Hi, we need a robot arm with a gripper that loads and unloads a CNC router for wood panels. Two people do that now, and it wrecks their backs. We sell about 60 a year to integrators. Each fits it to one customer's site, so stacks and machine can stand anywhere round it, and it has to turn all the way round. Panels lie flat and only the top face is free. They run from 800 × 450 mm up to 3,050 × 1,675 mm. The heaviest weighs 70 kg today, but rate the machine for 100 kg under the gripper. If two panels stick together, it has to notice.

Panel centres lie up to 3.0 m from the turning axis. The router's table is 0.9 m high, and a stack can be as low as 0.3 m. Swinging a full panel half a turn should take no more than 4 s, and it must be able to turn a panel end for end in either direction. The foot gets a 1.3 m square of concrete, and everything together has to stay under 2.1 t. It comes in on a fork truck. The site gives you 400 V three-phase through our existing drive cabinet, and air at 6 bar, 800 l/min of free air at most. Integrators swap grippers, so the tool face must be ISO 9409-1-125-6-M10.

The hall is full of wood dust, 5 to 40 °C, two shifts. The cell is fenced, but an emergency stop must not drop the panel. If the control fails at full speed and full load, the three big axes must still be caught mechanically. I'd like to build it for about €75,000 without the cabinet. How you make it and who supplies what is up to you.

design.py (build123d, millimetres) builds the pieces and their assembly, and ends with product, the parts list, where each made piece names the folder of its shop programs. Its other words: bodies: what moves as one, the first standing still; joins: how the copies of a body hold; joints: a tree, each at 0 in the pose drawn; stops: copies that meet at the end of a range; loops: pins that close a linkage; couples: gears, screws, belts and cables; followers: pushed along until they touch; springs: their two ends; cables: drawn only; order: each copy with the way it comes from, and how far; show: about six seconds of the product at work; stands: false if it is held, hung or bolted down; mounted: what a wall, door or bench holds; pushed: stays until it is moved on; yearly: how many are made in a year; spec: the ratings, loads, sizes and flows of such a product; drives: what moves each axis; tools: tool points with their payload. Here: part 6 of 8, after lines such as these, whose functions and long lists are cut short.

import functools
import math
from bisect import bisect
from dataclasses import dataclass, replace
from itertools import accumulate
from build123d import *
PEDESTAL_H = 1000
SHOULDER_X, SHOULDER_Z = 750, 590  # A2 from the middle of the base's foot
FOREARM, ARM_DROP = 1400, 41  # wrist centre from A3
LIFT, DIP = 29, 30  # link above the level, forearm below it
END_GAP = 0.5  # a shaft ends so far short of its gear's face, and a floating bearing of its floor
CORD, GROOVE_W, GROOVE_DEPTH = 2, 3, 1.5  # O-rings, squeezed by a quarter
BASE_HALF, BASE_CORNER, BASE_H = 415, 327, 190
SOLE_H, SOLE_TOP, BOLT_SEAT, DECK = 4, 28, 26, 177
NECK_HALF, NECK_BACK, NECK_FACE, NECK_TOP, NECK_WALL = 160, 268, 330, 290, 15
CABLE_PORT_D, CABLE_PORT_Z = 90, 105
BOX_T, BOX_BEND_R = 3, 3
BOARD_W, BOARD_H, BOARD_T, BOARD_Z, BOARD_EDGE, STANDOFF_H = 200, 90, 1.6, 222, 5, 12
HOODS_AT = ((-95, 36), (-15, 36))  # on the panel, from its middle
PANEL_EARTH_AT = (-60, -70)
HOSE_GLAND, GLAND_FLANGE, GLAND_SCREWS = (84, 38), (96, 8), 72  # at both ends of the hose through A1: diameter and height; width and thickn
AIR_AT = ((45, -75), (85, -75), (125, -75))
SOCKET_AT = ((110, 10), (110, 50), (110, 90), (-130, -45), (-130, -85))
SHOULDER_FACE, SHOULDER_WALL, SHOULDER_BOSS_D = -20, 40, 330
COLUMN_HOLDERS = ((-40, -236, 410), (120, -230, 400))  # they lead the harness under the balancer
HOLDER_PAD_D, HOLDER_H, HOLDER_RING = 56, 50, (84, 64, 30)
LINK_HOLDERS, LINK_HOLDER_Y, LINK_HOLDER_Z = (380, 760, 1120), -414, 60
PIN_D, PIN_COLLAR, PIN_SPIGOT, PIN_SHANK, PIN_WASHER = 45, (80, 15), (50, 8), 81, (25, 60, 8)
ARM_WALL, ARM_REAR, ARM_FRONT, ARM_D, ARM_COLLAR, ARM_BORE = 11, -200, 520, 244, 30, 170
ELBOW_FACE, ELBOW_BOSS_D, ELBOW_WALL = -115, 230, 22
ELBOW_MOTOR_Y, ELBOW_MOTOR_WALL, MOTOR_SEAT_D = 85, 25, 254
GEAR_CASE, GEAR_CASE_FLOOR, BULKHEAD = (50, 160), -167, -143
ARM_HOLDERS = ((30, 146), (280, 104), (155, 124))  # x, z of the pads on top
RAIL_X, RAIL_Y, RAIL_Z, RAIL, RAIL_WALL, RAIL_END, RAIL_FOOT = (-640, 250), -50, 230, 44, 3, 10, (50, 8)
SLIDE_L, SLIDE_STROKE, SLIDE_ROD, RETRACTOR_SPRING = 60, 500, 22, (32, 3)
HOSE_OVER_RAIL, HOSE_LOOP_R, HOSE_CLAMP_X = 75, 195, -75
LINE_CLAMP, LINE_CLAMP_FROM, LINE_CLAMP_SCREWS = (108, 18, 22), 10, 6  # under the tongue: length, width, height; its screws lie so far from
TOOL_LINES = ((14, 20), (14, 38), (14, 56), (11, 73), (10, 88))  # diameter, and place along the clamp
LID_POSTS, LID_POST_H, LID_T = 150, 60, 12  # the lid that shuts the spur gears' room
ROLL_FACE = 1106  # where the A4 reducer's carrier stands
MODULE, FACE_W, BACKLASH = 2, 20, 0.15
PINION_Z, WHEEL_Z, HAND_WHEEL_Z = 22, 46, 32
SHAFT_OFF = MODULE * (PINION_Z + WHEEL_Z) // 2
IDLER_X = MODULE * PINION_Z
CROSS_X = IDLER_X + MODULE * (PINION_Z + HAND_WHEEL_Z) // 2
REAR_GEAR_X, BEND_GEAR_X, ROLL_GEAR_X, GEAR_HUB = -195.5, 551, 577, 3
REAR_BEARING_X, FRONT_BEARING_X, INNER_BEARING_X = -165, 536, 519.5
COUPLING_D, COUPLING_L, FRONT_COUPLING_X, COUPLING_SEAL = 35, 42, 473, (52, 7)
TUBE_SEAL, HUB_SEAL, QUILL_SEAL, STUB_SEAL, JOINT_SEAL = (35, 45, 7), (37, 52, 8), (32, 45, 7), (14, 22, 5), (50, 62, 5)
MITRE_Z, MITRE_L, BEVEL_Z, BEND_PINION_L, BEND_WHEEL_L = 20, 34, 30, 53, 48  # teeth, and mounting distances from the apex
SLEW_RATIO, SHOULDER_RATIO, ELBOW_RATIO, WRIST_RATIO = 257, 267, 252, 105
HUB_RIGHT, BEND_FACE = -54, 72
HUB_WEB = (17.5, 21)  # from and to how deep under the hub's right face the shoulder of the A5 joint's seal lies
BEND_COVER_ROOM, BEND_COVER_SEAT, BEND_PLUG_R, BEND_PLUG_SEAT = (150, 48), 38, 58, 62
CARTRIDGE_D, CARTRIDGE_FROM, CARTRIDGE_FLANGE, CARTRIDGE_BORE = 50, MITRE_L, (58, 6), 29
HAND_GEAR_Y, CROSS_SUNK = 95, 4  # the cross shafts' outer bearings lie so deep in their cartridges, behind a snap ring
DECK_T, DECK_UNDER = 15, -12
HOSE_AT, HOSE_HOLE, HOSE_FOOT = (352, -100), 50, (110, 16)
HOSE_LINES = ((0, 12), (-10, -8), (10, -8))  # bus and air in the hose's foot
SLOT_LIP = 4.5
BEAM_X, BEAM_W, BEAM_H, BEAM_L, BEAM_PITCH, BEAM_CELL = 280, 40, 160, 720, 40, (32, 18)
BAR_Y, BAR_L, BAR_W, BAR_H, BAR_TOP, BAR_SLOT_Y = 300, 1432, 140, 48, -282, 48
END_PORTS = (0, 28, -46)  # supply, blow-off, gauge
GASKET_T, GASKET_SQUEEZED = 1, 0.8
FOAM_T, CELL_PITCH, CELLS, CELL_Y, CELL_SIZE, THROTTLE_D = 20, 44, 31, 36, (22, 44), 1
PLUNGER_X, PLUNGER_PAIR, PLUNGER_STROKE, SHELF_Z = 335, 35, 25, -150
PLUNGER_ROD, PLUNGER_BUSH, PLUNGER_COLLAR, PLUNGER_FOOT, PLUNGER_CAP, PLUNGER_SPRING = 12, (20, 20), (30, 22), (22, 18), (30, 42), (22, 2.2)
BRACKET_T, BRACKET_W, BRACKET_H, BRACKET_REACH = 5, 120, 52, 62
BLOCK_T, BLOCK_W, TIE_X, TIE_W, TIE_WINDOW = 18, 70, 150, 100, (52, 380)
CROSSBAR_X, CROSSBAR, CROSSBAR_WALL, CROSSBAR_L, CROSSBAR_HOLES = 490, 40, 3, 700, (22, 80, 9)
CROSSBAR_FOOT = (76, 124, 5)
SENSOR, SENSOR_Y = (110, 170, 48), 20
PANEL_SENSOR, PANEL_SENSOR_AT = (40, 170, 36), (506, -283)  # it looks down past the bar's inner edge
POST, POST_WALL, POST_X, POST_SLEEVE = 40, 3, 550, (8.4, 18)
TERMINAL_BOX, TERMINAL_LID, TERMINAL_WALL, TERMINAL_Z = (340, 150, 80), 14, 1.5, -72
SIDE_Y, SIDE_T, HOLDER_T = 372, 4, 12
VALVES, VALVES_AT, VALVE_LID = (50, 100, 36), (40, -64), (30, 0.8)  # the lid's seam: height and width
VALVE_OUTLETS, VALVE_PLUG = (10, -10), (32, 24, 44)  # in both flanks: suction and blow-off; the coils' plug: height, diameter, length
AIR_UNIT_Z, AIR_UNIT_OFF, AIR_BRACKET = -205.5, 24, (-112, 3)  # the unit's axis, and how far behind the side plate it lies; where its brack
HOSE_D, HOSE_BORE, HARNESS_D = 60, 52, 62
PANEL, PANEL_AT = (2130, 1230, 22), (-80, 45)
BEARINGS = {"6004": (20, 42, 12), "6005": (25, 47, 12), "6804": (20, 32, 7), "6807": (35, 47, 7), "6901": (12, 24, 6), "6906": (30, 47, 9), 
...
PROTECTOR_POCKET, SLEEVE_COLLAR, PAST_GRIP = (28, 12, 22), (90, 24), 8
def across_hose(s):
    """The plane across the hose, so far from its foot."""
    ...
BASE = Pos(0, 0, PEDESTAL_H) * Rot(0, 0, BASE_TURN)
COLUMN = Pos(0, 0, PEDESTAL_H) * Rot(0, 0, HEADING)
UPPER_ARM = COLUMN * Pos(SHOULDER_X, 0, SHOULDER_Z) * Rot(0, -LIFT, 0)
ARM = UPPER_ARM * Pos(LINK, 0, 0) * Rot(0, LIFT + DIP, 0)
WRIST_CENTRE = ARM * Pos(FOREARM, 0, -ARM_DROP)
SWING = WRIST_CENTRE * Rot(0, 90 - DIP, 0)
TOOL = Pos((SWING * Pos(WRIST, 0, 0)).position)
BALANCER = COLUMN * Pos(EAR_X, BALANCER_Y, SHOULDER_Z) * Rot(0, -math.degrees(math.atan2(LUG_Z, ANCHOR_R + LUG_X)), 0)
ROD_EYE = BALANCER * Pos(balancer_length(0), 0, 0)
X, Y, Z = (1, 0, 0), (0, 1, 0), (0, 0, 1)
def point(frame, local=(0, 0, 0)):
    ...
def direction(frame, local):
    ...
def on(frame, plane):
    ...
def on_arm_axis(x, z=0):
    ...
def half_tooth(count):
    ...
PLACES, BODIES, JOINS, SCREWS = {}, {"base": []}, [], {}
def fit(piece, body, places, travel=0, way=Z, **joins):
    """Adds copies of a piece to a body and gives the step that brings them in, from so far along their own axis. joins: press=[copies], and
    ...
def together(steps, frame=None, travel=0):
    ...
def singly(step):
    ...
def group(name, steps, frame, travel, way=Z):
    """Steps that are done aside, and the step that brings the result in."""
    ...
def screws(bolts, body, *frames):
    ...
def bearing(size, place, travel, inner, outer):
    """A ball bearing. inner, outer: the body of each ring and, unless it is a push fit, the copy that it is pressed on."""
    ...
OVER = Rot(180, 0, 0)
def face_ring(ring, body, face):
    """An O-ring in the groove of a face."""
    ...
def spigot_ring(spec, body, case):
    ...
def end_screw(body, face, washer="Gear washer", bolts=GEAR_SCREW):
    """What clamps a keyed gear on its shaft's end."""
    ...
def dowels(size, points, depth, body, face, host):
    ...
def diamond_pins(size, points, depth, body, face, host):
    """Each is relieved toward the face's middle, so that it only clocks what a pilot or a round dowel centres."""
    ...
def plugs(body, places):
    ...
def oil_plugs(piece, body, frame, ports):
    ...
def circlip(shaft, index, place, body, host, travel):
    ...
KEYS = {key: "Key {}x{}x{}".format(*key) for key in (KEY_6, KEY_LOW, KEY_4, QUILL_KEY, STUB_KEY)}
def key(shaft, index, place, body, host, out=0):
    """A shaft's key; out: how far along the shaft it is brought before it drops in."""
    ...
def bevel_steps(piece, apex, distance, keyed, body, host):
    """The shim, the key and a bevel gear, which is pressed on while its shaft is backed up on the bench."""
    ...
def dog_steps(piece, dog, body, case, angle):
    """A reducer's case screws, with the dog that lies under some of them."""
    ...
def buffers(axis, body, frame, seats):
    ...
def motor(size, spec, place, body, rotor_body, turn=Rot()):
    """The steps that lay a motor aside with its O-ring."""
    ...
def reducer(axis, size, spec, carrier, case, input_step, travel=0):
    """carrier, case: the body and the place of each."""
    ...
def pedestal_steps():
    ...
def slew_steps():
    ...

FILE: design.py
def link_steps():
    lower, lower_case = on(COLUMN, SHOULDER_ON_COLUMN), on(UPPER_ARM, SHOULDER_ON_LINK)
    upper, upper_case = on(ARM, ELBOW_ON_ARM), on(UPPER_ARM, ELBOW_ON_LINK)
    drive = on(COLUMN, SHOULDER_MOTOR_AT)
    lower_input = fit("A2 reducer pinion shaft", "A2 rotor", drive * Pos(0, 0, -SHOULDER_WALL) * OVER)
    upper_input = fit("A3 reducer pinion shaft", "A3 rotor", on(ARM, ELBOW_MOTOR_AT) * Pos(0, 0, ELBOW_FACE - ELBOW_MOTOR_Y) * OVER)
    link = [fit("Link", "link", UPPER_ARM),
            reducer("A2", "A2", SHOULDER, ("column", lower), ("link", lower_case), lower_input, -200), *dog_steps("A2 dog", SHOULDER_DOG, "link", lower_case, SHOULDER_DOG_AT),
            *oil_plugs("Filler plug", "link", lower_case, SHOULDER.ports(SHOULDER_PORTS)), face_ring(SHOULDER_RING, "column", lower * OVER),
            reducer("A3", "A3", ELBOW, ("forearm", upper), ("link", upper_case), upper_input, -200), *dog_steps("A3 dog", ELBOW_DOG, "link", upper_case, ELBOW_DOG_AT),
            *oil_plugs("Filler plug", "link", upper_case, ELBOW.ports(ELBOW_PORTS)),
            fit("Link cover", "link", on(UPPER_ARM, LINK_COVER_AT), 40), screws(LINK_COVER_BOLTS, "link", UPPER_ARM)]
    return [*buffers("A2", "column", COLUMN, SHOULDER_BUFFERS_AT), *group("link", link, lower, 200), screws(SHOULDER_CARRIER_BOLTS, "column", lower),
            *group("A2 motor", motor("Large", LARGE, drive, "column", "A2 rotor"), drive, 450), screws(LARGE_MOTOR_BOLTS, "column", drive)]


def balancer_steps():
    unit = together([fit("Balancer cylinder", "balancer", BALANCER), fit("Balancer rod", "balancer rod", ROD_EYE),
                     fit("Accumulator", "balancer", [on(BALANCER, at) for at in ACCUMULATORS_AT])], on(BALANCER, RIGHTWARD), 250)
    pins = [(body, on(frame, at)) for body, frame, at in zip(("column", "link"), (COLUMN, UPPER_ARM), PINS_AT)]
    return [*(fit("Balancer pin", body, place, 40) for body, place in pins), unit,
            *(step for body, place in pins for step in (fit("Pin washer", body, place * Pos(0, 0, PIN_SHANK), 30), screws(PIN_BOLTS, body, place)))]


def drive_line_steps(axis, piece, shaft, z, gear_x, spacer):
    """The steps of a side shaft before the extension goes on, before the bearing retainer does."""
    body, name, at = f"{axis} shaft", f"{piece}-1", lambda x: on_arm_axis(x, z)
    before = [fit("Side shaft seal", "forearm", at(SIDE_SEAL_X) * OVER, 70, press=["Arm housing-1"]),
              fit(piece, body, at(SIDE_SHAFT_X), 800), bearing("6004", at(REAR_BEARING_X), -80, (body, name), ("forearm",)), fit("Rear spacer", body, at(REAR_GEAR_X + FACE_W), -60),
              key(shaft, 0, at(SIDE_SHAFT_X), body, name, -60), fit("Pinion", body, at(REAR_GEAR_X), -60), *end_screw(body, at(REAR_GEAR_X) * OVER)]
    seated = [bearing("6004", at(FRONT_BEARING_X), 260, (body, name), ("forearm",)), fit(spacer, body, at(FRONT_BEARING_FACE), 260), key(shaft, 1, at(SIDE_SHAFT_X), body, name, 260)]
    return before, seated, [fit("Pinion", body, at(gear_x), 600), *end_screw(body, at(gear_x + FACE_W))]


# The A6 line stands turned so far that its mitre gear's gap meets its mate's tooth.
HAND_PHASE = 180 / MITRE_Z - (270 - DIP) % (360 / MITRE_Z)


def on_hand_line(x):
    return on_arm_axis(x) * Rot(0, 0, HAND_PHASE)


def on_tubes(x):
    return on_arm_axis(x) * half_tooth(WHEEL_Z)


def bend_tube_steps():
    """The A5 tube takes its bearings, its wheel and the retainer on the bench, and is pushed into the extension by hand."""
    place, tube, floor = on_tubes(BEND_TUBE_X), ("A5 tube", "A5 tube-1"), on(ARM, IN_EXTENSION)
    steps = [fit("A5 tube", "A5 tube", place), bearing("6907", on_arm_axis(ROLL_BEARING_X), -70, tube, ("A4 tube",)), fit("Tube spacer", "A5 tube", on_arm_axis(BEND_GEAR_X + FACE_W), -60),
             key(BEND_TUBE, 0, place, *tube), fit("A5 wheel", "A5 tube", on_tubes(BEND_GEAR_X), -60), fit("Tube spacer", "A5 tube", floor, -30),
             fit("Bearing retainer", "forearm", floor, -30), bearing("6807", on_arm_axis(BEND_BEARING_X), -30, tube, ("forearm",))]
    return [*group("A5 tube", steps, place, 600), screws(RETAINER_BOLTS, "forearm", floor)]


def forearm_steps():
    elbow, elbow_motor, long_at, inner_at = on(ARM, ELBOW_ON_ARM), on(ARM, ELBOW_MOTOR_AT), on_hand_line(HAND_SHAFT_X), on_hand_line(INNER_X)
    housing = [fit("Arm housing", "forearm", ARM), diamond_pins("16x28", ELBOW_DOWELS, ELBOW_DOWEL_DEPTH, "forearm", elbow, "Arm housing-1"), *buffers("A3", "forearm", ARM, ELBOW_BUFFERS_AT)]
    steps = [*group("arm housing", housing, ARM, 320, Y),
             fit("Hard washer", "forearm", ELBOW_CARRIER_BOLTS.places(elbow, down=HARD_WASHER[2]), 240), screws(ELBOW_CARRIER_BOLTS, "forearm", elbow),
             *group("A3 motor", motor("Large", LARGE, elbow_motor, "forearm", "A3 rotor"), elbow_motor, 120), screws(LARGE_MOTOR_BOLTS, "forearm", elbow_motor)]
    roll = drive_line_steps("A4", "A4 drive shaft", ROLL_SHAFT, SHAFT_OFF, ROLL_GEAR_X, "Long spacer")
    bend = drive_line_steps("A5", "A5 drive shaft", BEND_SHAFT, -SHAFT_OFF, BEND_GEAR_X, "Short spacer")
    centre = [fit("A6 drive shaft", "A6 shaft", long_at), *(key(HAND_SHAFT, k, long_at, "A6 shaft", "A6 drive shaft-1") for k in (0, 1)),
              *(fit("Coupling", "A6 shaft", on_hand_line(x), travel, press=["A6 drive shaft-1"]) for x, travel in ((REAR_COUPLING_X, -50), (FRONT_COUPLING_X, 50)))]
    inner = ("A6 shaft", "A6 inner shaft-1")
    inner_shaft = [fit("A6 inner shaft", "A6 shaft", inner_at), bearing("6004", on_arm_axis(INNER_BEARING_X), -60, inner, ("forearm",)),
                   circlip(INNER_SHAFT, 0, inner_at, *inner, -40), key(INNER_SHAFT, 0, inner_at, *inner)]
    rear, front = on(ARM, ARM_REAR_FACE), on(ARM, ARM_FRONT_FACE)
    first_seal = fit("Coupling seal", "forearm", on_arm_axis(GEAR_CASE_FLOOR + COUPLING_SEAL[1]) * OVER, 60, press=["Arm housing-1"])
    extension = [fit("Extension", "forearm", ARM), fit("Side shaft seal", "forearm", [on_arm_axis(ARM_FRONT + END_GAP, z) for _, z in SIDE_SHAFTS], -30, press=["Extension-1"]),
                 fit("Tube seal", "forearm", on_arm_axis(TUBE_SEAL_X), 220, press=["Extension-1"]), *group("inner shaft", inner_shaft, inner_at, -560),
                 fit("Snap ring 42", "forearm", on_arm_axis(INNER_BEARING_X - SNAP_RINGS[42][2]), -50, snap=["Extension-1"])]
    steps += [*roll[0], *bend[0], *group("A6 shaft", centre, long_at, 800), first_seal, diamond_pins("8x20", EXTENSION_DOWEL, SMALL_DOWEL_DEPTH, "forearm", front, "Arm housing-1"),
              *group("extension", extension, ARM, 200, X), fit("Bonded seal", "forearm", EXTENSION_BOLTS.places(ARM, down=BONDED_SEAL[2]), 200), screws(EXTENSION_BOLTS, "forearm", ARM),
              *roll[1], *bend[1], *bend_tube_steps(), *bend[2], *roll[2],
              dowels("8x20", MOTOR_PLATE_DOWELS[:1], SMALL_DOWEL_DEPTH, "forearm", rear, "Arm housing-1"), diamond_pins("8x20", MOTOR_PLATE_DOWELS[1:], SMALL_DOWEL_DEPTH, "forearm", rear, "Arm housing-1"),
              fit("Motor plate", "forearm", rear, 60), screws(MOTOR_PLATE_BOLTS, "forearm", ARM),  # on flange sealant, which isn't drawn
              *oil_plugs("Filler plug", "forearm", ARM, GEAR_CASE_PORTS + EXTENSION_PORTS)]
    for axis, plane in zip(("A4", "A5"), WRIST_MOTORS_AT):
        place, turn = on(ARM, plane), half_tooth(PINION_Z)
        pinion, rotor = place * turn * Pos(0, 0, -SMALL.shaft_l - END_GAP), f"{axis} rotor"
        geared = [*motor("Small", SMALL, place, "forearm", rotor, turn), fit("Pinion", rotor, pinion, -40), *end_screw(rotor, pinion * OVER)]
        steps += [*group(f"{axis} motor", geared, place, 80), screws(SMALL_MOTOR_BOLTS, "forearm", place)]
    place = on(ARM, WRIST_MOTORS_AT[2])
    return [*steps, *group("A6 motor", motor("Small", SMALL, place, "forearm", "A6 shaft", Rot(0, 0, -HAND_PHASE)), place, 280), screws(SMALL_MOTOR_BOLTS, "forearm", place)]


def pinion_unit_steps():
    """The A5 pinion and the first mitre gear on their short shafts, in their cartridge."""
    quill_at, stub_at, quill, stub = on_tubes(QUILL_X), on_hand_line(STUB_X), ("A5 tube", "A5 quill-1"), ("A6 shaft", "A6 stub-1")
    stub_steps = [fit("A6 stub", "A6 shaft", stub_at), bearing("6901", on_arm_axis(STUB_BEARING_X), -60, stub, ("A5 tube",)), circlip(STUB, 0, stub_at, *stub, -50)]
    apex = on(WRIST_CENTRE, APEX)
    cartridge = [fit("Pinion cartridge", "wrist", apex), fit("Quill seal", "wrist", apex * Pos(0, 0, PINION_SEAL_Z), 40, press=["Pinion cartridge-1"])]
    return [fit("A5 quill", "A5 tube", quill_at), fit("Needle bearing HK1210", "A5 tube", on_arm_axis(QUILL_END - NEEDLE_SEAT[1]), 30, press=[quill[1]]),
            bearing("6005", on_arm_axis(QUILL_FRONT_X), 50, quill, ("wrist",)), key(QUILL, 1, quill_at, *quill), fit("Bevel pinion", "A5 tube", on_tubes(FOREARM) * OVER, -50, press=[quill[1]]),
            *group("pinion cartridge", cartridge, apex, 340), bearing("6906", on_arm_axis(QUILL_REAR_X), -170, quill, ("wrist",)), circlip(QUILL, 0, quill_at, *quill, -170),
            fit("Seal sleeve", "A5 tube", on_arm_axis(SLEEVE_X), -80, press=[quill[1]]), fit("Stub seal", "A5 tube", on_arm_axis(STUB_SHOULDER_X + 1), -30, press=[quill[1]]),
            *group("stub", stub_steps, stub_at, -380), fit("Snap ring", "A5 tube", on_tubes(STUB_BEARING_X - SNAP_RINGS[24][2]), -50, snap=[quill[1]]), circlip(STUB, 1, stub_at, *stub, 40),
            *bevel_steps("Mitre gear", on_hand_line(FOREARM) * OVER, MITRE_L, key(STUB, 1, stub_at, *stub, 40), *stub), key(QUILL, 0, quill_at, *quill), key(STUB, 0, stub_at, *stub)]


def roll_steps():
    outer_at, lid, apex = on_tubes(ROLL_TUBE_X), on(ARM, GEAR_LID_AT), on(WRIST_CENTRE, APEX)
    carrier, case = on(ARM, ROLL_ON_ARM), on(WRIST_CENTRE, ROLL_ON_WRIST)
    outer_tube = [fit("A4 tube", "A4 tube", outer_at), *(key(ROLL_TUBE, k, outer_at, "A4 tube", "A4 tube-1") for k in (0, 1)),
                  fit("A4 wheel", "A4 tube", on_tubes(ROLL_GEAR_X), -60, press=["A4 tube-1"]),
                  fit("Hub seal", "A4 tube", on_arm_axis(HUB_SEAL_X + HUB_SEAL[2]) * OVER, 40, press=["A4 wheel-1"])]
    sealed_lid = [fit("Gear room lid", "forearm", lid), fit(f"O-ring {LID_RING}x{CORD}", "forearm", lid * Pos(0, 0, LID_T / 2), 20),
                  fit("Wheel seal", "forearm", lid * Pos(0, 0, LID_T) * OVER, -30, press=["Gear room lid-1"])]
    unit = [reducer("A4", "Wrist", ROLL, ("forearm", carrier), ("wrist", case), fit("A4 reducer sun", "A4 tube", on_tubes(ROLL_FACE))), face_ring(WRIST_RING, "forearm", carrier * OVER), spigot_ring(ROLL, "wrist", case),
            fit("Quill seal", "A4 tube", on_arm_axis(SUN_SEAL_X), -50, press=["A4 reducer sun-1"])]
    sealed_tube = [fit("Wrist tube", "forearm", ARM), fit("Wheel seal", "forearm", on_arm_axis(BULKHEAD_SEAL_X), 60, press=["Wrist tube-1"])]
    tube_pins = diamond_pins("10x20", WRIST_DOWELS, WRIST_DOWEL_DEPTH, "forearm", carrier, "Wrist tube-1")
    body = [fit("Wrist body", "wrist", WRIST_CENTRE), diamond_pins("10x20", WRIST_DOWELS, WRIST_DOWEL_DEPTH, "wrist", on(WRIST_CENTRE, BEND_AT), "Wrist body-1"),
            fit("Joint seal", "wrist", on(WRIST_CENTRE, along_y(0, HUB_RIGHT + HUB_WEB[0] - JOINT_SEAL[2])), -40, press=["Wrist body-1"]),
            bearing("61910", on(WRIST_CENTRE, HUB_RIGHT_FACE.offset(-BEARINGS["61910"][2])), 40, ("swing",), ("wrist", "Wrist body-1")),
            fit("Pinion shim", "wrist", on(WRIST_CENTRE, PINION_SEAT), 40), *group("pinion unit", pinion_unit_steps(), apex, 240), screws(PINION_BOLTS, "wrist", apex),
            *oil_plugs("Oil plug", "wrist", WRIST_CENTRE, NECK_PORTS + HUB_PORTS)]
    return [*group("A4 tube", outer_tube, outer_at, 600),
            fit("Lid post", "forearm", GEAR_LID_BOLTS.places(lid, down=GEAR_LID_BOLTS.grip + LID_POST_H), 200), *group("gear room lid", sealed_lid, lid, 520),
            fit("Screw ring", "forearm", GEAR_LID_BOLTS.places(lid, down=SCREW_RING[2]), 120), screws(GEAR_LID_BOLTS, "forearm", lid),
            face_ring(EXTENSION_RING, "forearm", on(ARM, EXTENSION_FACE)), *group("wrist tube", sealed_tube, ARM, 420, X), screws(TUBE_BOLTS, "forearm", ARM), *plugs("forearm", [on(ARM, TUBE_PLUG_AT)]),
            tube_pins, *group("A4 reducer", unit, carrier, 120),
            screws(WRIST_CARRIER_BOLTS, "forearm", carrier), fit("Wrist reducer cap", "wrist", case, 30, press=["A4 reducer case-1"]),
            *group("wrist body", body, case, 200), *singly(screws(ROLL_CASE_BOLTS, "wrist", case))]

def cross_drive_steps(k, body, gear):
    """A cartridge with its cross shaft, mitre gear and spur gear."""
    place = on(SWING, RIGHTWARD) * Pos(*CARTRIDGES[k])
    shaft_at, shaft, cartridge = place * Pos(0, 0, CROSS_FROM), (body, f"Cross shaft-{k + 1}"), ("swing",)
    outer_face = place * Pos(0, 0, CARTRIDGE_END - CROSS_SUNK)
    steps = [fit("Cross shaft", body, shaft_at), bearing("6804", place * Pos(0, 0, CARTRIDGE_FROM), -50, shaft, cartridge), fit("Cartridge", "swing", place, 100, press=["Swing frame-1"]),
             bearing("6804", place * Pos(0, 0, CROSS_SPAN[1]), 50, shaft, cartridge), fit("Snap ring 32", "swing", outer_face, 50, snap=[f"Cartridge-{k + 1}"]), fit("Cross spacer", body, outer_face, 40),
             *bevel_steps("Mitre gear", place, MITRE_L, key(CROSS_SHAFT, 0, shaft_at, *shaft), *shaft), key(CROSS_SHAFT, 1, shaft_at, *shaft),
             fit(gear, body, place * Pos(0, 0, HAND_GEAR_Y), 40), *end_screw(body, place * Pos(0, 0, HAND_GEAR_Y + FACE_W))]
    return group(body, steps, place, 150)


def input_gear_steps(piece, apex, distance, body, host):
    """A bevel gear on the input of a wrist reducer."""
    return bevel_steps(piece, apex, distance, key(INPUT_END, 0, apex * Pos(0, 0, distance - INPUT_END.length), body, host), body, host)


def swing_steps():
    bend_phase, hand_phase = half_tooth(WHEEL_Z) * half_tooth(BEVEL_Z), SWING * Rot(180 / MITRE_Z, 0, 0)
    carrier, case, cover = on(WRIST_CENTRE, BEND_AT), on(SWING, BEND_AT), on(SWING, BEND_COVER_AT)
    bend = [reducer("A5", "Wrist", BEND, ("wrist", carrier), ("swing", case), fit("A5 reducer pinion shaft", "A5 input", carrier * bend_phase)),
            face_ring(WRIST_RING, "wrist", carrier * OVER), spigot_ring(BEND, "swing", case),
            *input_gear_steps("Bevel wheel", on(WRIST_CENTRE, along_y()) * bend_phase, BEND_WHEEL_L, "A5 input", "A5 reducer pinion shaft-1")]
    idler, pin = on(SWING, RIGHTWARD) * Pos(IDLER_X, 0, HAND_GEAR_Y), on(SWING, IDLER_AT)
    steps = [fit("Swing frame", "swing", SWING, 260, X), *group("A5 reducer", bend, carrier, 150), screws(WRIST_CARRIER_BOLTS, "wrist", carrier),
             fit("Wrist reducer cap", "swing", case, 30, press=["A5 reducer case-1"]), screws(BEND_CASE_BOLTS, "swing", case),
             fit("A5 cover", "swing", cover, 50), screws(BEND_COVER_BOLTS, "swing", cover), *plugs("swing", [cover * Pos(u, v, BEND_PLUG_SEAT) for u, v in BEND_PLUGS]),
             *cross_drive_steps(0, "upper cross shaft", "Pinion"), *cross_drive_steps(1, "lower cross shaft", "A6 wheel"), fit("Idler pin", "swing", pin, 80),
             *group("idler", [fit("Idler", "idler", idler * half_tooth(PINION_Z)), fit("Needle bearing HK1616", "idler", idler * Pos(0, 0, 2), 40, press=["Idler-1"])], idler, 70),
             fit("Idler washer", "swing", pin * Pos(0, 0, IDLER_TOP), 30), screws(IDLER_BOLT, "swing", pin),
             fit("Gear cover", "swing", on(SWING, RIGHT_FACE), 40), screws(HAND_COVER_BOLTS, "swing", SWING)]  # on flange sealant, which isn't drawn
    carrier, case = on(TOOL, HAND_ON_TOOL), on(SWING, HAND_ON_SWING)
    hand = [reducer("A6", "Wrist", HAND, ("tool", carrier), ("swing", case), fit("A6 reducer pinion shaft", "A6 input", on(hand_phase, HAND_ON_SWING))),
            spigot_ring(HAND, "swing", case), *input_gear_steps("Mitre gear", on(hand_phase, along_x(CROSS_X)), MITRE_L, "A6 input", "A6 reducer pinion shaft-1")]
    flange = [fit("Tool flange", "tool", TOOL), diamond_pins("10x20", WRIST_DOWELS, WRIST_DOWEL_DEPTH, "tool", carrier, "Tool flange-1")]
    return [*steps, *group("A6 reducer", hand, case, -120), screws(HAND_CASE_BOLTS, "swing", case),
            *oil_plugs("Oil plug", "swing", SWING, CHAMBER_PORTS + MITRE_PORTS), *oil_plugs("Oil plug", "swing", case, HAND.ports(HAND_PORTS)),
            *group("tool flange", flange, TOOL, -40), screws(HAND_CARRIER_BOLTS, "tool", carrier)]


def cabling_steps():
    panel, board, holder = on(BASE, PANEL_AT_BOX), on(BASE, BOARD_AT), on(ARM, LINE_HOLDER_AT)
    hoods = [panel * Pos(u, v, BOX_T) for u, v in HOODS_AT]
    clinch_nuts = fit("Clinch nut", "base", [panel * Pos(u, v, -BOX_T) * OVER for u, v in BOX_PANEL_BOLTS.points], press=["Box wrap-1"])
    box = [fit("Box wrap", "base", BASE), fit("Standoff", "base", [board * Pos(u, v, -STANDOFF_H) for u, v in BOARD_POINTS], -30, press=["Box wrap-1"]),
           {**clinch_nuts, "path": [direction(panel, (0, 0, -5)), direction(panel, (2 * NECK_HALF, 0, 0))]},
           *(fit("Box side", "base", on(BASE, along_x(x)), way, weld=["Box wrap-1"]) for x, way in ((BOX_HALF, 30), (-NECK_HALF, -30)))]
    connectors = [fit("Connector panel", "base", panel), fit("Earth stud", "base", PANEL_LUG * Pos(0, 0, -BOX_T), -30, press=["Connector panel-1"]),
                  fit("Small earth lug", "base", PANEL_LUG, 30), fit("Lock nut M6", "base", PANEL_LUG * Pos(0, 0, 2), 30),
                  fit("Connector housing", "base", hoods, 40), screws(HOOD_BOLTS, "base", *hoods), fit("Lock nut M4", "base", [at * OVER for at in HOOD_BOLTS.places(*hoods, down=HOOD_BOLTS.grip + BOX_T)], 20),
                  fit("Panel socket", "base", [panel * Pos(u, v, BOX_T) for u, v in SOCKET_AT], 40), fit("Air inlet", "base", [panel * Pos(u, v, BOX_T) for u, v in AIR_AT], 40),
                  fit("Socket nut", "base", [panel * Pos(u, v, -8) for u, v in SOCKET_AT + AIR_AT], -30)]
    retractor = [fit("Retractor rail", "forearm", ARM), fit("Retractor slide", "hose slide", ARM), fit("Retractor spring", "forearm", on(ARM, RAIL_AXIS.offset(RETRACTOR_SPRING_X[0])))]
    gland_in = {**fit("Hose gland", "base", on(BASE, BOX_GLAND_AT) * Pos(0, 0, GLAND_FLANGE[1]) * OVER), "path": [direction(BASE, (0, -100, 0)), direction(panel, (0, 0, 250))]}
    board_in = {**fit("Resolver board", "base", board), "path": [direction(board, (0, 0, 30)), direction(board, (0, -50, 0)), direction(board, (0, 0, 300))]}
    return [*group("box", box, BASE, -300, Y), screws(BOX_BOLTS, "base", BASE),
            gland_in, screws(BOX_GLAND_BOLTS, "base", BASE),
            fit("Small earth lug", "base", BOX_LUG, 30), screws(BOX_EARTH_BOLTS, "base", BASE), board_in, screws(BOARD_BOLTS, "base", BASE),
            *group("connector panel", connectors, panel, 60), screws(BOX_PANEL_BOLTS, "base", panel), fit("Connector hood", "base", hoods, 40),
            fit("Earth lug", "base", EARTH_LUG, 30), screws(EARTH_BOLTS, "base", BASE),
            fit("Hose holder", "column", COLUMN_RINGS, 40), fit("Hose holder", "link", LINK_RINGS, 40), fit("Hose holder", "forearm", ARM_RING, 40),
            together(retractor, ARM, 60), screws(RAIL_BOLTS, "forearm", *(on(ARM, pad) for pad in RAIL_PADS)),
            *group("line holder", [fit("Line holder", "forearm", holder), fit("Line clamp", "forearm", LINES_CLAMPED, 30), screws(LINE_CLAMP_BOLTS, "forearm", LINES_CLAMPED)], holder, 30),
            screws(LINE_HOLDER_BOLTS, "forearm", holder)]


EARTH_LUG = EARTH_BOLTS.places(BASE, down=EARTH_BOLTS.grip)[0] * Rot(0, 0, -90)
BOX_LUG = BOX_EARTH_BOLTS.places(BASE, down=2)[0] * Rot(0, 0, -50)
PANEL_LUG = on(BASE, PANEL_AT_BOX) * Pos(*PANEL_EARTH_AT) * OVER * Rot(0, 0, 180)
COLUMN_RINGS = [on(COLUMN, flipped(along_y(*at))) for at in COLUMN_HOLDERS]
LINK_RINGS = [on(UPPER_ARM, pad) for pad in LINK_PADS]
ARM_RING = ARM * Pos(ARM_HOLDERS[1][0], 0, ARM_HOLDERS[1][1]) * Rot(0, 0, 90)
LINES_CLAMPED = on(on(ARM, LINE_HOLDER_AT), LINE_CLAMP_AT)
BARS = [TOOL * Pos(0, y, BAR_TOP - BAR_H) for y in (-BAR_Y, BAR_Y)]
COVERS = [[bar * Rot(0, 0, turn) * Pos(BAR_HALF + GASKET_SQUEEZED, 0) for turn in (180, 0)] for bar in BARS]
PLUNGERS = grid_of((-PLUNGER_X, PLUNGER_X), [y + off for y in (-BAR_Y, BAR_Y) for off in (-PLUNGER_PAIR, PLUNGER_PAIR)])
DOUBLE_SENSOR, FAR_ENDS = TOOL * Pos(-CROSSBAR_X, SENSOR_Y, BAR_TOP + CROSSBAR_FOOT[2] + CROSSBAR), TOOL * Pos(0, 0, BAR_TOP)
AIR_UNITS = [on(TOOL, along_y(0, -SIDE_Y, AIR_UNIT_Z)), on(TOOL, flipped(along_y(0, SIDE_Y, AIR_UNIT_Z)))]
TERMINALS = on(TOOL, flipped(along_x(-BEAM_X - BEAM_W / 2, 0, TERMINAL_Z)))
VALVE_BLOCKS = [on(TOOL, flipped(along_y(VALVES_AT[0], -SIDE_Y, VALVES_AT[1]))), on(TOOL, along_y(VALVES_AT[0], SIDE_Y, VALVES_AT[1]))]


def port(cover, k):
    return on(cover, END_TOP) * Pos(0, END_PORTS[k])


def slot_nuts(bolts, body, frames, turn=0):
    return fit("Slot nut", body, [place * Rot(0, 0, turn) for place in bolts.places(*frames, down=bolts.grip + SLOT_LIP)])


def on_bars(xs, ys=(-BAR_Y, BAR_Y)):
    return [TOOL * Pos(x, y, BAR_TOP) for x, y in grid_of(xs, ys)]


def floating_frame_steps():
    blocks, ties, feet, posts = on_bars((-PLUNGER_X, PLUNGER_X)), on_bars((-TIE_X, TIE_X), (0,)), on_bars((-CROSSBAR_X,)), on_bars((POST_X,), POSTS_Y)
    gauge, middle, sensor = port(COVERS[0][0], 2) * Rot(0, 0, 45), TOOL * Pos(-CROSSBAR_X, 0, BAR_TOP + CROSSBAR_FOOT[2] + CROSSBAR / 2), FAR_ENDS * Pos(PANEL_SENSOR_AT)
    nuts = [slot_nuts(bolts, "bars", frames) for bolts, frames in ((TIE_BOLTS, ties), (BLOCK_BOLTS, blocks), (FOOT_BOLTS, feet), (CLAMP_BOLTS, posts))]
    steps = [fit("Vacuum bar", "bars", BARS), together(nuts, on(TOOL, along_x()), BAR_L),
             fit("Tie", "bars", ties, 30), screws(TIE_BOLTS, "bars", *ties), fit("Plunger block", "bars", blocks, 30), screws(BLOCK_BOLTS, "bars", *blocks)]
    for piece, silencer in (("Silencer", NEAR_SILENCER), ("Far silencer", FAR_SILENCER)):
        for k, place in enumerate(on(bar, silencer.plane) for bar in BARS):
            lined = [fit(f"{piece} housing", "bars", place), fit(f"{piece} insert", "bars", place * Pos(0, 0, silencer.plenum), -40, glue=[f"{piece} housing-{k + 1}"])]
            steps += [*group(f"{piece.lower()} {k + 1}", lined, place, 30), screws(silencer.bolts, "bars", place)]
    unit = together([fit("Sensor housing", "bars", DOUBLE_SENSOR), fit("Sensor lid", "bars", DOUBLE_SENSOR, glue=["Sensor housing-1"])], DOUBLE_SENSOR, 30)
    steps += [*group("crossbar", [fit("Crossbar", "bars", middle), fit("Crossbar foot", "bars", feet, -30, weld=["Crossbar-1"]), unit, screws(SENSOR_BOLTS, "bars", DOUBLE_SENSOR)], middle, 40),
              screws(FOOT_BOLTS, "bars", *feet)]
    for k, cover in enumerate(COVERS[0] + COVERS[1]):
        nozzle = on(cover, EJECTOR_SEAT)
        steps += [fit("End gasket", "bars", on(cover, along_x(-(GASKET_T + GASKET_SQUEEZED) / 2)), 30), fit("Ejector", "bars", nozzle, -130),
                  *group(f"end cover {k + 1}", [fit("End cover", "bars", cover), face_ring(NOZZLE_RING, "bars", nozzle)], cover, 30, X), screws(END_BOLTS, "bars", cover)]
    rods = [TOOL * Pos(x, y, BAR_TOP + BLOCK_T) for x, y in PLUNGERS]
    pointer = fit("Gauge pointer", "bars", gauge, press=["Gauge dial-1"])  # it is pressed on the movement's spindle, which isn't drawn
    return [*steps, fit("Elbow", "bars", [port(cover, k) * Rot(0, 0, 180) for pair in COVERS for cover in pair for k in (0, 1)], 30),
            together([fit("Gauge case", "bars", gauge), fit("Gauge dial", "bars", gauge, press=["Gauge case-1"]), pointer], gauge, 30),
            *plugs("bars", [port(COVERS[1][0], 2)]),
            fit("Vacuum switch", "bars", [port(pair[1], 2) for pair in COVERS], 30),
            fit("Clamp post", "bars", posts, 50), fit("Post sleeve", "bars", [post * Pos(0, 0, POST_WALL) for post in posts], -50, Y),
            *group("clamp plate", [fit("Clamp plate", "bars", FAR_ENDS), fit("Panel sensor", "bars", sensor, 50, X), screws(PANEL_SENSOR_BOLTS, "bars", sensor)], FAR_ENDS, 70), screws(CLAMP_BOLTS, "bars", *posts),
            *(fit("Foam mat", "bars", bar * Pos(0, 0, -FOAM_T), -30, glue=[f"Vacuum bar-{k + 1}"]) for k, bar in enumerate(BARS)),
            fit("Plunger rod", "bars", rods, 40), fit("Plunger spring", "bars", [rod * Pos(0, 0, PLUNGER_FOOT[1]) for rod in rods], 170),
            fit("Plunger bush", "tool", [rod * Pos(0, 0, PLUNGER_FREE) for rod in rods], 80)]


def traverse_steps():
    beams = [TOOL * Pos(x, 0, DECK_UNDER) for x in (-BEAM_X, BEAM_X)]
    brackets = [[TOOL * Rot(0, 0, turn) * Pos(BEAM_X + BEAM_W / 2, y, SHELF_Z) for y in (-BAR_Y, BAR_Y)] for turn in (180, 0)]
    nuts = [slot_nuts(DECK_BOLTS, "tool", [TOOL], 90), slot_nuts(BRACKET_BOLTS, "tool", brackets[0] + brackets[1]), slot_nuts(TERMINAL_BOLTS, "tool", [TERMINALS])]
    deck = [fit("Deck", "tool", TOOL), diamond_pins("10x20", TOOL_DOWEL, WRIST_DOWEL_DEPTH, "tool", TOOL, "Deck-1")]  # the pin leaves with the gripper
    steps = [fit("Beam", "tool", beams), together(nuts, on(TOOL, along_y()), 760), *group("deck", deck, TOOL, 30), screws(DECK_BOLTS, "tool", TOOL)]
    for k, beam in enumerate(beams):
        steps += [*(fit("End cap", "tool", on(beam * Rot(0, 0, turn), RIGHTWARD.offset(BEAM_L / 2)), 30, press=[f"Beam-{k + 1}"]) for turn in (0, 180)),
                  fit("Bracket", "tool", brackets[k], 30, X), screws(BRACKET_BOLTS, "tool", *brackets[k])]
    hose, bushes = on(TOOL, HOSE_ON_DECK), [TOOL * Pos(x, y, SHELF_Z) for x, y in PLUNGERS]
    steps += [together([fit("Terminal box", "tool", TERMINALS), fit("Bus module", "tool", TERMINALS)], TERMINALS, 30), screws(TERMINAL_BOLTS, "tool", TERMINALS),
              fit("Gland", "tool", [on(TERMINALS, at) for at in GLANDS_AT], 30), fit("Terminal box lid", "tool", TERMINALS, 30), screws(LID_BOLTS, "tool", TERMINALS),
              together([*(fit(piece, "tool", hose) for piece in ("Hose flange", "Spring sleeve", "Hose tail")), fit("Hose protector", "tool", [on(hose, across_hose(s)) for s in PROTECTORS])], hose, 30),
              screws(HOSE_BOLTS, "tool", hose),
              fit("Valve plate", "tool", [on(TOOL, RIGHTWARD.offset(y)) for y in (SIDE_Y - HOLDER_T, -SIDE_Y)], -30, Y), screws(VALVE_PLATE_BOLTS, "tool", TOOL),
              *group("floating frame", floating_frame_steps(), TOOL, -250),
              *singly(fit("Plunger nut", "tool", [bush * Pos(0, 0, BRACKET_T) for bush in bushes], 45)),
              *singly(fit("Plunger cap", "bars", [bush * Pos(0, 0, PLUNGER_BUSH[1]) for bush in bushes], 30))]
    for k, (y, way, block, unit) in enumerate(zip((SIDE_Y, -SIDE_Y - SIDE_T), (60, -60), VALVE_BLOCKS, AIR_UNITS)):
        side = on(TOOL, RIGHTWARD.offset(y))
        bolts, unit_bolts = (pattern if way > 0 else pattern.from_behind(0) for pattern in (SIDE_BOLTS, AIR_UNIT_BOLTS))
        service = [fit("Port block", "tool", unit), fit("Regulator", "tool", unit, 30, X), fit("Air filter", "tool", unit, 30, X)]
        plate = [fit("Side plate", "tool", side), *group(f"air unit {k + 1}", service, unit, 30), screws(unit_bolts, "tool", side),
                 fit("Lock nut M6", "tool", [at * OVER for at in unit_bolts.places(side, down=unit_bolts.grip)], 20)]
        valves = [together([fit("Valve block", "tool", block), fit("Valve plug", "tool", block)]), *singly(fit("Elbow", "tool", [on(block, at) for at in LEFT_OUTLETS], 30)),
                  fit("Straight fitting", "tool", [on(block, at) for at in RIGHT_OUTLETS], 30)]
        steps += [*group(f"side plate {k + 1}", plate, side, way), screws(bolts, "tool", side), *group(f"valve block {k + 1}", valves, block, 30), screws(VALVE_BOLTS, "tool", block)]
    return [*group("traverse", steps, TOOL, -60), screws(TOOL_BOLTS, "tool", TOOL),
            fit("Panel", "bars", TOOL * Pos(*PANEL_AT, BAR_TOP - BAR_H - FOAM_T), -60)]


ORDER = [*pedestal_steps(), *slew_steps(), *link_steps(), *balancer_steps(), *forearm_steps(), *roll_steps(), *swing_steps(), *cabling_steps(), *traverse_steps()]


def placed(piece, shape):
    return [Compound.cast(shape.wrapped.Moved(place.wrapped)) for place in PLACES[piece]]


# ---------------------------------------------------------------- cables and air lines

def cable(d, finish, *runs):
    """runs: (body, frame, points). A plane in place of a point is a mouth, which the cable leaves along its normal; on the way, it faces back along the cable."""
    stops = [(body, frame, at) for body, frame, points in runs for at in points]
    spots = [Vector(point(frame, at.origin if isinstance(at, Plane) else at)) for _, frame, at in stops]
    through = []
    for k, (body, frame, at) in enumerate(stops):
        way = sum(((b - a).normalized() for a, b in zip(spots[max(k - 1, 0):k + 1], spots[max(k - 1, 0) + 1:k + 2])), Vector())
        if isinstance(at, Plane):
            way = Vector(direction(frame, at.z_dir)) * (1 if k == 0 else -1)
        through.append([body, [round(c, 1) for c in spots[k]], [round(c, 3) for c in way.normalized()]])
    return {"d": d, "finish": finish, "through": through}


def hose_bend(start, heading, toward, radius, angle):
    """The points of a bend, every 30 degrees at most."""
    steps, ahead, aside = math.ceil(angle / 30), Vector(heading), Vector(toward)
    turns = [polar(1, angle * k / steps) for k in range(steps + 1)]
    return [Plane(Vector(start) + (ahead * sin + aside * (1 - cos)) * radius, z_dir=-ahead * cos - aside * sin) for cos, sin in turns]


def on_panel(u, v, height):
    return moved_plane(PANEL_AT_BOX, along_z(u, v, BOX_T + height))


def to_cabinet(d, x, *points):
    """A line that hangs from the base to the floor."""
    return ("base", BASE, [*points, (x, -650, -330), (x, -655, -640), (x, -700, -900), (x, -900, d / 2 - PEDESTAL_H), (x, -1000, d / 2 - PEDESTAL_H)])


def in_star(gland, height, x, y):
    """The mouth of a line in the cable star of a gland."""
    return moved_plane(gland, along_z(x, y, height))


def twist_hose():
    """The hose that carries all ten lines through A1. It hangs in a loop inside the pedestal, and rises 1.1 m straight up the axis to the column's gland.

    Both glands are clamped with the lines untwisted in the middle of A1's range: 185 degrees either way are 170 degrees a metre if the straight alone takes them. The lines are rated for 180"""
    r, port, low = HOSE_LOOP_R - 5, -NECK_FACE - BOX_T - GLAND_FLANGE[1], -700
    run = [*hose_bend((0, port + HOSE_GLAND[1], CABLE_PORT_Z), Y, (0, 0, -1), r, 90), *hose_bend((0, -2 * r, low), (0, 0, -1), Y, r, 180), (0, 0, low / 2), (0, 0, 0)]
    return cable(HARNESS_D, "dark grey plastic", ("base", BASE, [along_y(0, port, CABLE_PORT_Z), *run]), ("column", COLUMN, [(0, 0, BASE_H), flipped(COLUMN_GLAND_AT.offset(HOSE_GLAND[1]))]))


def plug(spec, place, k):
    return moved_plane(place, motor_plugs(spec)[k][0])


POWER, SIGNAL, BUS, AIR, TUBE = "#d96b1e plastic", "#2f7d46 plastic", "#d9c04a plastic", "#2a7fd0 plastic", "white plastic"
EARTH = "#9fc23a plastic"
HARNESS_START, HARNESS_END = (-18, 0, 500), (ARM_HOLDERS[1][0], 22, ARM_HOLDERS[1][1] + HOLDER_H)
HOSE_START = along_x(HOSE_CLAMP_X + HOLDER_RING[2] / 2, HOSE_CLAMP_Y, HOSE_Z)


def ring_at(x, y, z):
    return (x, y - HOLDER_H, z)

def base_cables():
    motor_hood, tool_hood = (moved_plane(on_panel(u, v, 0), HOOD_MOUTH) for u, v in HOODS_AT)
    behind = [flipped(on_panel(u, v, HOOD_BACK)) for u, v in HOODS_AT]
    from_hood = lambda k, u: [moved_plane(behind[k], along_z(0, u)), (HOODS_AT[k][0] * 0.55, -435, 140 - u / 2)]
    from_board = lambda u: [moved_plane(BOARD_AT, along_z(u, -24, 10)), (u * 0.8, -430, 180), (u * 0.45, -430, 125)]
    from_inlet = lambda k: [flipped(on_panel(*AIR_AT[k], -15)), (AIR_AT[k][0] * 0.8, -470, 80)]
    into_hose = lambda x, y: [flipped(along_z(HARNESS_START[0] + x, y, HARNESS_START[2]))]
    to_slew = lambda k: [plug(LARGE, SLEW_MOTOR_AT, k)]
    to_shoulder = lambda k, x, z: [(x, 48, z), (x + 62, 112, z + 22), (250, 125, z + 20), (520, 100, z + 5), (665, 70, z - 5), (SHOULDER_X + 19 - 38 * (1 - k), 115, 478), plug(LARGE, SHOULDER_MOTOR_AT, k)]
    # diameter, look, from where in the box, place in the two cable stars, and to where in the column
    lines = [(14, POWER, from_hood(0, -25), (18, -7), to_slew(0)), (8, SIGNAL, from_board(-70), (21, 6), to_slew(1)),
             (14, POWER, from_hood(0, 0), (10, 16), to_shoulder(0, 18, 480)), (8, SIGNAL, from_board(-42), (-2, 22), to_shoulder(1, -2, 495)),
             (14, POWER, from_hood(0, 25), (6, -18), into_hose(6, -18)), (16, POWER, from_hood(1, 25), (2, 0), into_hose(2, 0)),
             (14, SIGNAL, from_board(28), (-11, -15), into_hose(-11, -15)), (10, BUS, from_hood(1, 0), (-10, 11), into_hose(-10, 11)),
             (8, AIR, from_inlet(0), (-21, -5), into_hose(-21, -5)), (8, AIR, from_inlet(1), (-21, 6), into_hose(-21, 6))]
    return [
        cable(28, "dark grey plastic", to_cabinet(28, -45, motor_hood, (-85, -655, 10))),
        cable(20, "#3c4c8c plastic", to_cabinet(20, -12, tool_hood, (-15, -650, 10))),
        cable(9, "black rubber", to_cabinet(9, 12, on_panel(*SOCKET_AT[0], 16), (105, -690, 238), (95, -800, 191), (95, -866, 89), (85, -804, -53), (50, -700, -175))),
        *(cable(8, AIR, to_cabinet(8, 28 + 10 * k, on_panel(u, v, FITTING_H), (u, -635, 85), (u * 0.7, -650, -80))) for k, (u, v) in enumerate(AIR_AT[:2])),
        cable(7, "light grey plastic", to_cabinet(7, -70, flipped(along_y(*EARTH_BOLTS.points[0], BOLT_SEAT + 7)).offset(32), (-208, -530, 18), (-170, -580, -110), (-110, -620, -215))),
        cable(6, EARTH, ("base", PANEL_LUG, [LUG_MOUTH]), ("base", BASE, [(-122, -505, 80), (-118, -430, 62), (-92, -372, 78)]), ("base", BOX_LUG, [LUG_MOUTH])),
        cable(8, SIGNAL, ("base", BASE, [flipped(on_panel(*SOCKET_AT[0], -15)), (95, -440, 170), moved_plane(BOARD_AT, along_z(78, 12, 10))])),
        *(cable(d, finish, ("base", BASE, [*start, in_star(BOX_GLAND_AT, GLAND_FLANGE[1], y, x)])) for d, finish, start, (x, y), _ in lines), twist_hose(),
        *(cable(d, finish, ("column", COLUMN, [in_star(COLUMN_GLAND_AT, HOSE_GLAND[1], *at), *end])) for d, finish, _, at, end in lines)]


def arm_cables():
    harness = cable(HARNESS_D, "dark grey plastic",
                    ("column", COLUMN, [HARNESS_START, (-45, 0, 630), (-170, 10, 735), (-380, 50, 710), (-520, 50, 590), (-490, -80, 440), (-360, -230, 365), (-190, -286, 362),
                                        *(ring_at(*pad) for pad in COLUMN_HOLDERS), (205, -300, 395), (320, -385, 392), (445, -490, 465), (525, -520, 540)]),
                    ("link", UPPER_ARM, [(245, -495, 50), *(ring_at(x, LINK_HOLDER_Y, LINK_HOLDER_Z) for x in LINK_HOLDERS), (1340, -470, -10), (1510, -420, -130)]),
                    ("forearm", ARM, [(330, -330, 90), (290, -150, 150), along_y(*HARNESS_END).reverse()]))
    leave = lambda x, z: along_y(HARNESS_END[0] + x, HARNESS_END[1], HARNESS_END[2] + z)
    motors = []
    for k, (d, finish) in enumerate(((12, POWER), (7, SIGNAL))):
        motors.append(cable(d, finish, ("forearm", ARM, [leave(-20, -10 - 8 * k), (215, 105, 135 - 8 * k), (90, 135, 122), (19 - 38 * (1 - k), 175, 112), plug(LARGE, ELBOW_MOTOR_AT, k)])))
        for n, plane in enumerate(WRIST_MOTORS_AT):
            off, z = 13 * n, plug(SMALL, plane, k).origin.Z
            motors.append(cable(d - 2, finish, ("forearm", ARM, [leave(-18 + 6 * n, 4 + 10 * k), (200, 70 + off, 170 + 12 * k), (0, 66 + off, 160 + 12 * k), (-140, 92 + off, 125 + 12 * k),
                                                                 (-215 + 10 * k, 98 + off, (z + 100) / 2 if n else z + 15), (-275, 86, z + 6), plug(SMALL, plane, k)])))
    lines, loop = [], [(140, 355, -92), (122, 385, 5), (122, 380, 130), (70, 350, 260)]
    for (d, along), (finish, x, z, out) in zip(TOOL_LINES, ((AIR, 20, -12, 0), (AIR, 16, 3, -10), (AIR, 4, -20, 8), (BUS, 2, -4, 20), (TUBE, 8, 18, -24))):
        clamped = [along_y(along, side * LINE_CLAMP[1], LINE_CLAMP[2] / 2).reverse() for side in (-1, 1)]
        lines.append(cable(d, finish, ("forearm", ARM, [leave(x, z), (355 - along / 2, 118, 96 + along / 3)]), ("forearm", LINES_CLAMPED, clamped),
                           ("forearm", ARM, [(170 - along / 4, 238 + along / 5, along / 3 - 120), *((px + x, py + out, pz + z) for px, py, pz in loop), moved_plane(HOSE_START, along_z(0.8 * out, x - 12 + z / 2))])))
    # The slide pays 0.5 m out through the guide and draws it back: enough for a half turn of the panel either way. The loop rolls along at a radius of 195 meanwhile.
    # Past that the cell's own limits stop A4, A5 and A6, as with any dressed wrist
    back, down = SLIDE_X - SLIDE_L / 2, (0, *polar(1, -120))
    hose = cable(HOSE_D, "dark grey plastic", ("forearm", ARM, [flipped(HOSE_START), (HOSE_CLAMP_X - 60, HOSE_CLAMP_Y, HOSE_Z)]),
                 ("hose slide", ARM, [*hose_bend((back, HOSE_CLAMP_Y, HOSE_Z), (-1, 0, 0), (0, -1, 0), HOSE_LOOP_R, 180), (back + 2 * SLIDE_L, RAIL_Y, HOSE_Z)]),
                 ("forearm", ARM, [(GUIDE_X - 100, RAIL_Y, HOSE_Z), *hose_bend((RAIL_X[1], RAIL_Y, HOSE_Z), X, down, HOSE_LOOP_R, 78), (487, -187, -60)]),
                 ("tool", on(TOOL, HOSE_ON_DECK), [across_hose(PROTECTORS[-1]).offset(PROTECTOR[1] / 2 + PAST_GRIP)]))
    return [harness, *motors, *lines, hose]


def traverse_cables():
    foot = lambda x, y: flipped(along_z(HOSE_AT[0] + x, HOSE_AT[1] + y, DECK_UNDER + DECK_T + 10))
    gland = lambda k: ("tool", TERMINALS, [GLANDS_AT[k].offset(25), GLANDS_AT[k].offset(IO_MODULE_TOP - TERMINAL_BOX[1] / 2)])
    under_gland = lambda k: (-320, GLANDS_AT[k].origin.X, -222)
    lines = [cable(9, BUS, ("tool", TOOL, [foot(*HOSE_LINES[0]), (345, -80, -160), (250, -50, -205), (-220, -10, -212), under_gland(3)]), gland(3))]
    for side, block, unit, covers, k in zip((-1, 1), VALVE_BLOCKS, AIR_UNITS, COVERS, (0, 6)):
        inside = lambda x, z: (VALVES_AT[0] + x, side * (SIDE_Y - 45), VALVES_AT[1] + z)
        lines += [cable(8, AIR, ("tool", TOOL, [foot(*HOSE_LINES[1 + (side > 0)]), (345, -100 + 10 * side, -150), (270, side * 140, -196), (60, side * 230, -205)]), ("tool", unit, [AIR_UNIT_INLET.offset(-14)])),
                  cable(8, AIR, ("tool", unit, [AIR_UNIT_OUTLET.offset(-12)]), ("tool", TOOL, [(205, side * 335, -185), (180, side * 310, -135), (90, side * 295, -85), inside(0, 0)]), ("tool", block, [VALVE_INLET])),
                  cable(6, "grey plastic", ("tool", block, [VALVE_PLUG_AT.offset(VALVE_PLUG[2]), (-94, VALVE_PLUG[0] - 16, 4), (-94, 0, -35)]),
                        ("tool", TOOL, [(-70, side * 230, -110), (-240, side * 150, -200), under_gland(k)]), gland(k))]
        for end, cover, outlets in zip((-1, 1), covers, (LEFT_OUTLETS, RIGHT_OUTLETS)):
            for n, outlet in enumerate(outlets):
                y, z = side * BAR_Y + end * END_PORTS[n], -side * VALVE_OUTLETS[n]
                start = moved_plane(outlet, along_x(ELBOW_REACH - 12, 0, ELBOW_H) if end < 0 else along_z(z=4))
                run = [inside(76 * end, z), (VALVES_AT[0] + 120 * end, side * (265 - 10 * n), -135 - 15 * n), (270 * end, side * (225 - 10 * n), -192),
                       (350 * end, side * (236 - 10 * n), -194), (450 * end, side * (272 - 10 * n), -204), (600 * end, y - side * 5, -224)]
                lines.append(cable(8, TUBE, ("tool", block, [start]), ("tool", TOOL, run), ("bars", port(cover, n) * Rot(0, 0, 180), [along_x(ELBOW_REACH - 12, 0, ELBOW_H)])))
        y = side * BAR_Y + END_PORTS[2]
        lines.append(cable(5, "grey plastic", ("bars", port(covers[1], 2), [SWITCH_MOUTH]), ("bars", TOOL, [(775, y, -235), (745, y, -195), (560, side * 290, -170), (420, side * 235, -165)]),
                           ("tool", TOOL, [(345, side * 190, -195), (280, side * 130, -215), (-240, side * 90, -216), under_gland(3 + 2 * side)]), gland(3 + 2 * side)))
    lines += [cable(6, "grey plastic", ("bars", DOUBLE_SENSOR, [along_x(SENSOR[0] / 2, 0, 12)]), ("tool", TOOL, [(-385, 30, -228)]), gland(4)),
              cable(6, "grey plastic", ("bars", FAR_ENDS * Pos(PANEL_SENSOR_AT), [PANEL_SENSOR_MOUTH]), ("tool", TOOL, [(450, -135, -250), (340, -130, -222), (-220, -50, -224), under_gland(2)]), gland(2))]
    return lines


# ---------------------------------------------------------------- parts list

BLACK, BLUE, LIGHT_BLUE, BRIGHT = "#2a2c2f paint", "#2440a8 paint", "#1b78cf paint", "bright steel"
STEEL, GEAR_STEEL, ALLOY, CAST_ALLOY, PROFILE = "mild steel S235", "case-hardening steel 16MnCr5", "aluminium 6061-T6", "aluminium A356", "aluminium 6063-T6"
TOUGH_STEEL, STOP_STEEL, SHEET_ALLOY = "alloy steel 42CrMo4", "structural steel S355", "aluminium 5052-H32"


def made(folder, material, finish, *holes):
    threads = [thread for group in holes for thread in group.threads()]
    return {"folder": folder, "material": material, "finish": finish, **({"threads": threads} if threads else {})}


def bought(name, material, finish, grams, *holes, stud=None):
    """stud: diameter, pitch and length of a thread that points to -z."""
    threads = [thread for group in holes for thread in group.threads()]
    if stud:
        threads.append({"male": True, "d": stud[0], "pitch": stud[1], "from": [0, 0, 0], "to": [0, 0, -stud[2]]})
    return {"bought": name, "material": material, "finish": finish, "grams": grams, **({"threads": threads} if threads else {})}


def tapping(d, plane, depth, fine=0):
    return Holes("thread", plane, MIDDLE, d, depth, "thread", fine=fine)


MADE = {
    "Pedestal foot": made("pedestal_foot", STEEL, BLACK),
    "Pedestal shell": made("pedestal_shell", STEEL, BLACK),
    "Pedestal top": made("pedestal_top", STEEL, BLACK),
    "Base": made("base", "ductile iron", BLACK),
    "Cable sleeve": made("cable_sleeve", "steel C45", BRIGHT),
    "Column": made("column", "ductile iron", BLACK),
    "Slew pinion": made("slew_pinion", GEAR_STEEL, BRIGHT),
    "Link cover": made("link_cover", ALLOY, BLACK),
    "Balancer pin": made("balancer_pin", TOUGH_STEEL, BRIGHT),
    "Motor plate": made("motor_plate", ALLOY, BLACK),
    "Extension": made("extension", ALLOY, BLACK),
    "Wrist tube": made("wrist_tube", CAST_ALLOY, BLACK),
    "A4 drive shaft": made("roll_shaft", TOUGH_STEEL, BRIGHT),
    "A5 drive shaft": made("bend_shaft", TOUGH_STEEL, BRIGHT),
    "A6 drive shaft": made("hand_shaft", TOUGH_STEEL, BRIGHT),
    "A4 tube": made("roll_tube", TOUGH_STEEL, BRIGHT),
    "A5 tube": made("bend_tube", TOUGH_STEEL, BRIGHT),
    "A6 inner shaft": made("inner_shaft", TOUGH_STEEL, BRIGHT),
    "Cross shaft": made("cross_shaft", TOUGH_STEEL, BRIGHT),
    "Short spacer": made("short_spacer", "steel C45", BRIGHT),
    "Rear spacer": made("rear_spacer", "steel C45", BRIGHT),
    "Long spacer": made("long_spacer", "steel C45", BRIGHT),
    "Tube spacer": made("tube_spacer", "steel C45", BRIGHT),
    "A5 quill": made("quill", TOUGH_STEEL, BRIGHT),
    "Gear washer": made("gear_washer", "steel C45", BRIGHT),
    "Slew washer": made("slew_washer", "steel C45", BRIGHT),
    "Pinion": made("pinion", GEAR_STEEL, BRIGHT),
    "Idler": made("idler", GEAR_STEEL, BRIGHT),
    "A4 wheel": made("roll_wheel", GEAR_STEEL, BRIGHT),
    "A5 wheel": made("bend_wheel", GEAR_STEEL, BRIGHT),
    "A6 wheel": made("hand_wheel", GEAR_STEEL, BRIGHT),
    "Wrist body": made("wrist_body", CAST_ALLOY, BLACK),
    "Swing frame": made("swing_frame", CAST_ALLOY, BLACK),
    "A5 cover": made("bend_cover", ALLOY, BLACK),
    "Gear cover": made("hand_cover", CAST_ALLOY, BLACK),
    "Cartridge": made("cartridge", "steel C45", BRIGHT),
    "Link": made("link", "ductile iron", BLACK),
    "Tool flange": made("tool_flange", "steel C45", BRIGHT),
    "Box wrap": made("box_wrap", STEEL, BLACK),
    "Box side": made("box_side", STEEL, BLACK),
    "Connector panel": made("connector_panel", STEEL, "#6b6d70 paint"),
    "Resolver board": made("resolver_board", "FR4", "green plastic"),
    "Line holder": made("line_holder", STEEL, BLACK),
    "Deck": made("deck", ALLOY, "aluminium"),
    "Beam": made("beam", PROFILE, "aluminium"),
    "Bracket": made("bracket", STEEL, BLUE),
    "Valve plate": made("valve_plate", ALLOY, "aluminium"),
    "Side plate": made("side_plate", STEEL, BLACK),
    "Vacuum bar": made("bar", PROFILE, "aluminium"),
    "Foam mat": made("foam_mat", "foam", "black rubber"),
    "End gasket": made("end_gasket", "rubber NBR", "black rubber"),
    "End cover": made("end_cover", ALLOY, BLUE),
    "Silencer housing": made("silencer_housing", "PA12", BLUE),
    "Plunger block": made("plunger_block", ALLOY, "aluminium"),
    "Tie": made("tie", ALLOY, "aluminium"),
    "Crossbar": made("crossbar", STEEL, BLACK),
    "Crossbar foot": made("crossbar_foot", STEEL, BLACK),
    "Arm housing": made("arm_housing", CAST_ALLOY, BLACK),
    "A6 stub": made("stub", GEAR_STEEL, BRIGHT),
    "Pinion cartridge": made("pinion_cartridge", ALLOY, "aluminium"),
    "Pinion shim": made("pinion_shim", "steel DC01", BRIGHT),
    "Gear room lid": made("gear_lid", ALLOY, "aluminium"),
    "A1 dog": made("slew_dog", STOP_STEEL, BLACK),
    "A2 dog": made("shoulder_dog", STOP_STEEL, BLACK),
    "A3 dog": made("elbow_dog", STOP_STEEL, BLACK),
    "Trailing stop": made("trailing_stop", STOP_STEEL, BLACK),
    "Trailing ring": made("trailing_ring", STOP_STEEL, BLACK),
    "Bearing retainer": made("bearing_retainer", STEEL, BRIGHT),
    "Cross spacer": made("cross_spacer", "steel C45", BRIGHT),
    "Idler pin": made("idler_pin", GEAR_STEEL, BRIGHT),
    "Idler washer": made("idler_washer", GEAR_STEEL, BRIGHT),
    "Silencer insert": made("silencer_insert", "foam", "#2440a8 rubber"),
    "Trailing collar": made("trailing_collar", STEEL, BLACK),
    "Far silencer housing": made("far_silencer_housing", "PA12", LIGHT_BLUE),
    "Far silencer insert": made("far_silencer_insert", "foam", "#2440a8 rubber"),
    "Clamp plate": made("clamp_plate", SHEET_ALLOY, "aluminium"),
    "Clamp post": made("clamp_post", PROFILE, "aluminium")}


def motor_pieces(size, spec, name, grams):
    looks = {"housing": ("aluminium", "#1d1d1f paint"), "stator": ("electrical steel and copper", "copper"), "rotor": ("steel with magnets", BRIGHT), "brake": ("steel", "zinc steel"),
             "resolver": ("electrical steel and copper", "copper"), "plugs": ("zinc", "nickel"), "bearing": ("bearing steel 100Cr6", BRIGHT)}
    return {f"{size} motor {part}": bought(name, *look, weight, *([spec.centre_hole()] if part == "rotor" else [])) for (part, look), weight in zip(looks.items(), grams)}


def reducer_pieces(size, name, grams, **axes):
    """axes: for each axis, the threads of its case and of its carrier."""
    case, carrier, race, seal, plate, crank = grams
    pieces = {f"{size} reducer main bearing": bought(name, "bearing steel 100Cr6", BRIGHT, race), f"{size} reducer seal": bought(name, "rubber NBR", "black rubber", seal),
              f"{size} reducer disc": bought(name, "bearing steel 100Cr6", BRIGHT, plate), f"{size} reducer crank": bought(name, GEAR_STEEL, BRIGHT, crank)}
    for axis, (case_holes, carrier_holes) in axes.items():
        pieces |= {f"{axis} reducer case": bought(name, TOUGH_STEEL, BLACK, case, *case_holes), f"{axis} reducer carrier": bought(name, TOUGH_STEEL, BRIGHT, carrier, *carrier_holes)}
    return pieces


def bearing_pieces(size, name=None, grams=None):
    if name is None:
        return {f"Bearing {size} {ring} ring": {"bought": f"BEARING {size}"} for ring in ("inner", "outer")}
    return {f"Bearing {size} {ring} ring": bought(name, "bearing steel 100Cr6", BRIGHT, round(grams * share)) for ring, share in (("inner", 0.3), ("outer", 0.7))}


SLEW_UNIT, SHOULDER_UNIT = "hollow cycloidal reducer 480, 4900 N m, with centre gear", f"cycloidal reducer 370, 7000 N m, {SHOULDER_RATIO}:1, oil-filled, taper roller main bearings for 20 kN m"
ELBOW_UNIT, WRIST_UNIT = f"cycloidal reducer 310, 4400 N m, {ELBOW_RATIO}:1, oil-filled, sealed input", f"cycloidal reducer 200, 1100 N m, {WRIST_RATIO}:1"
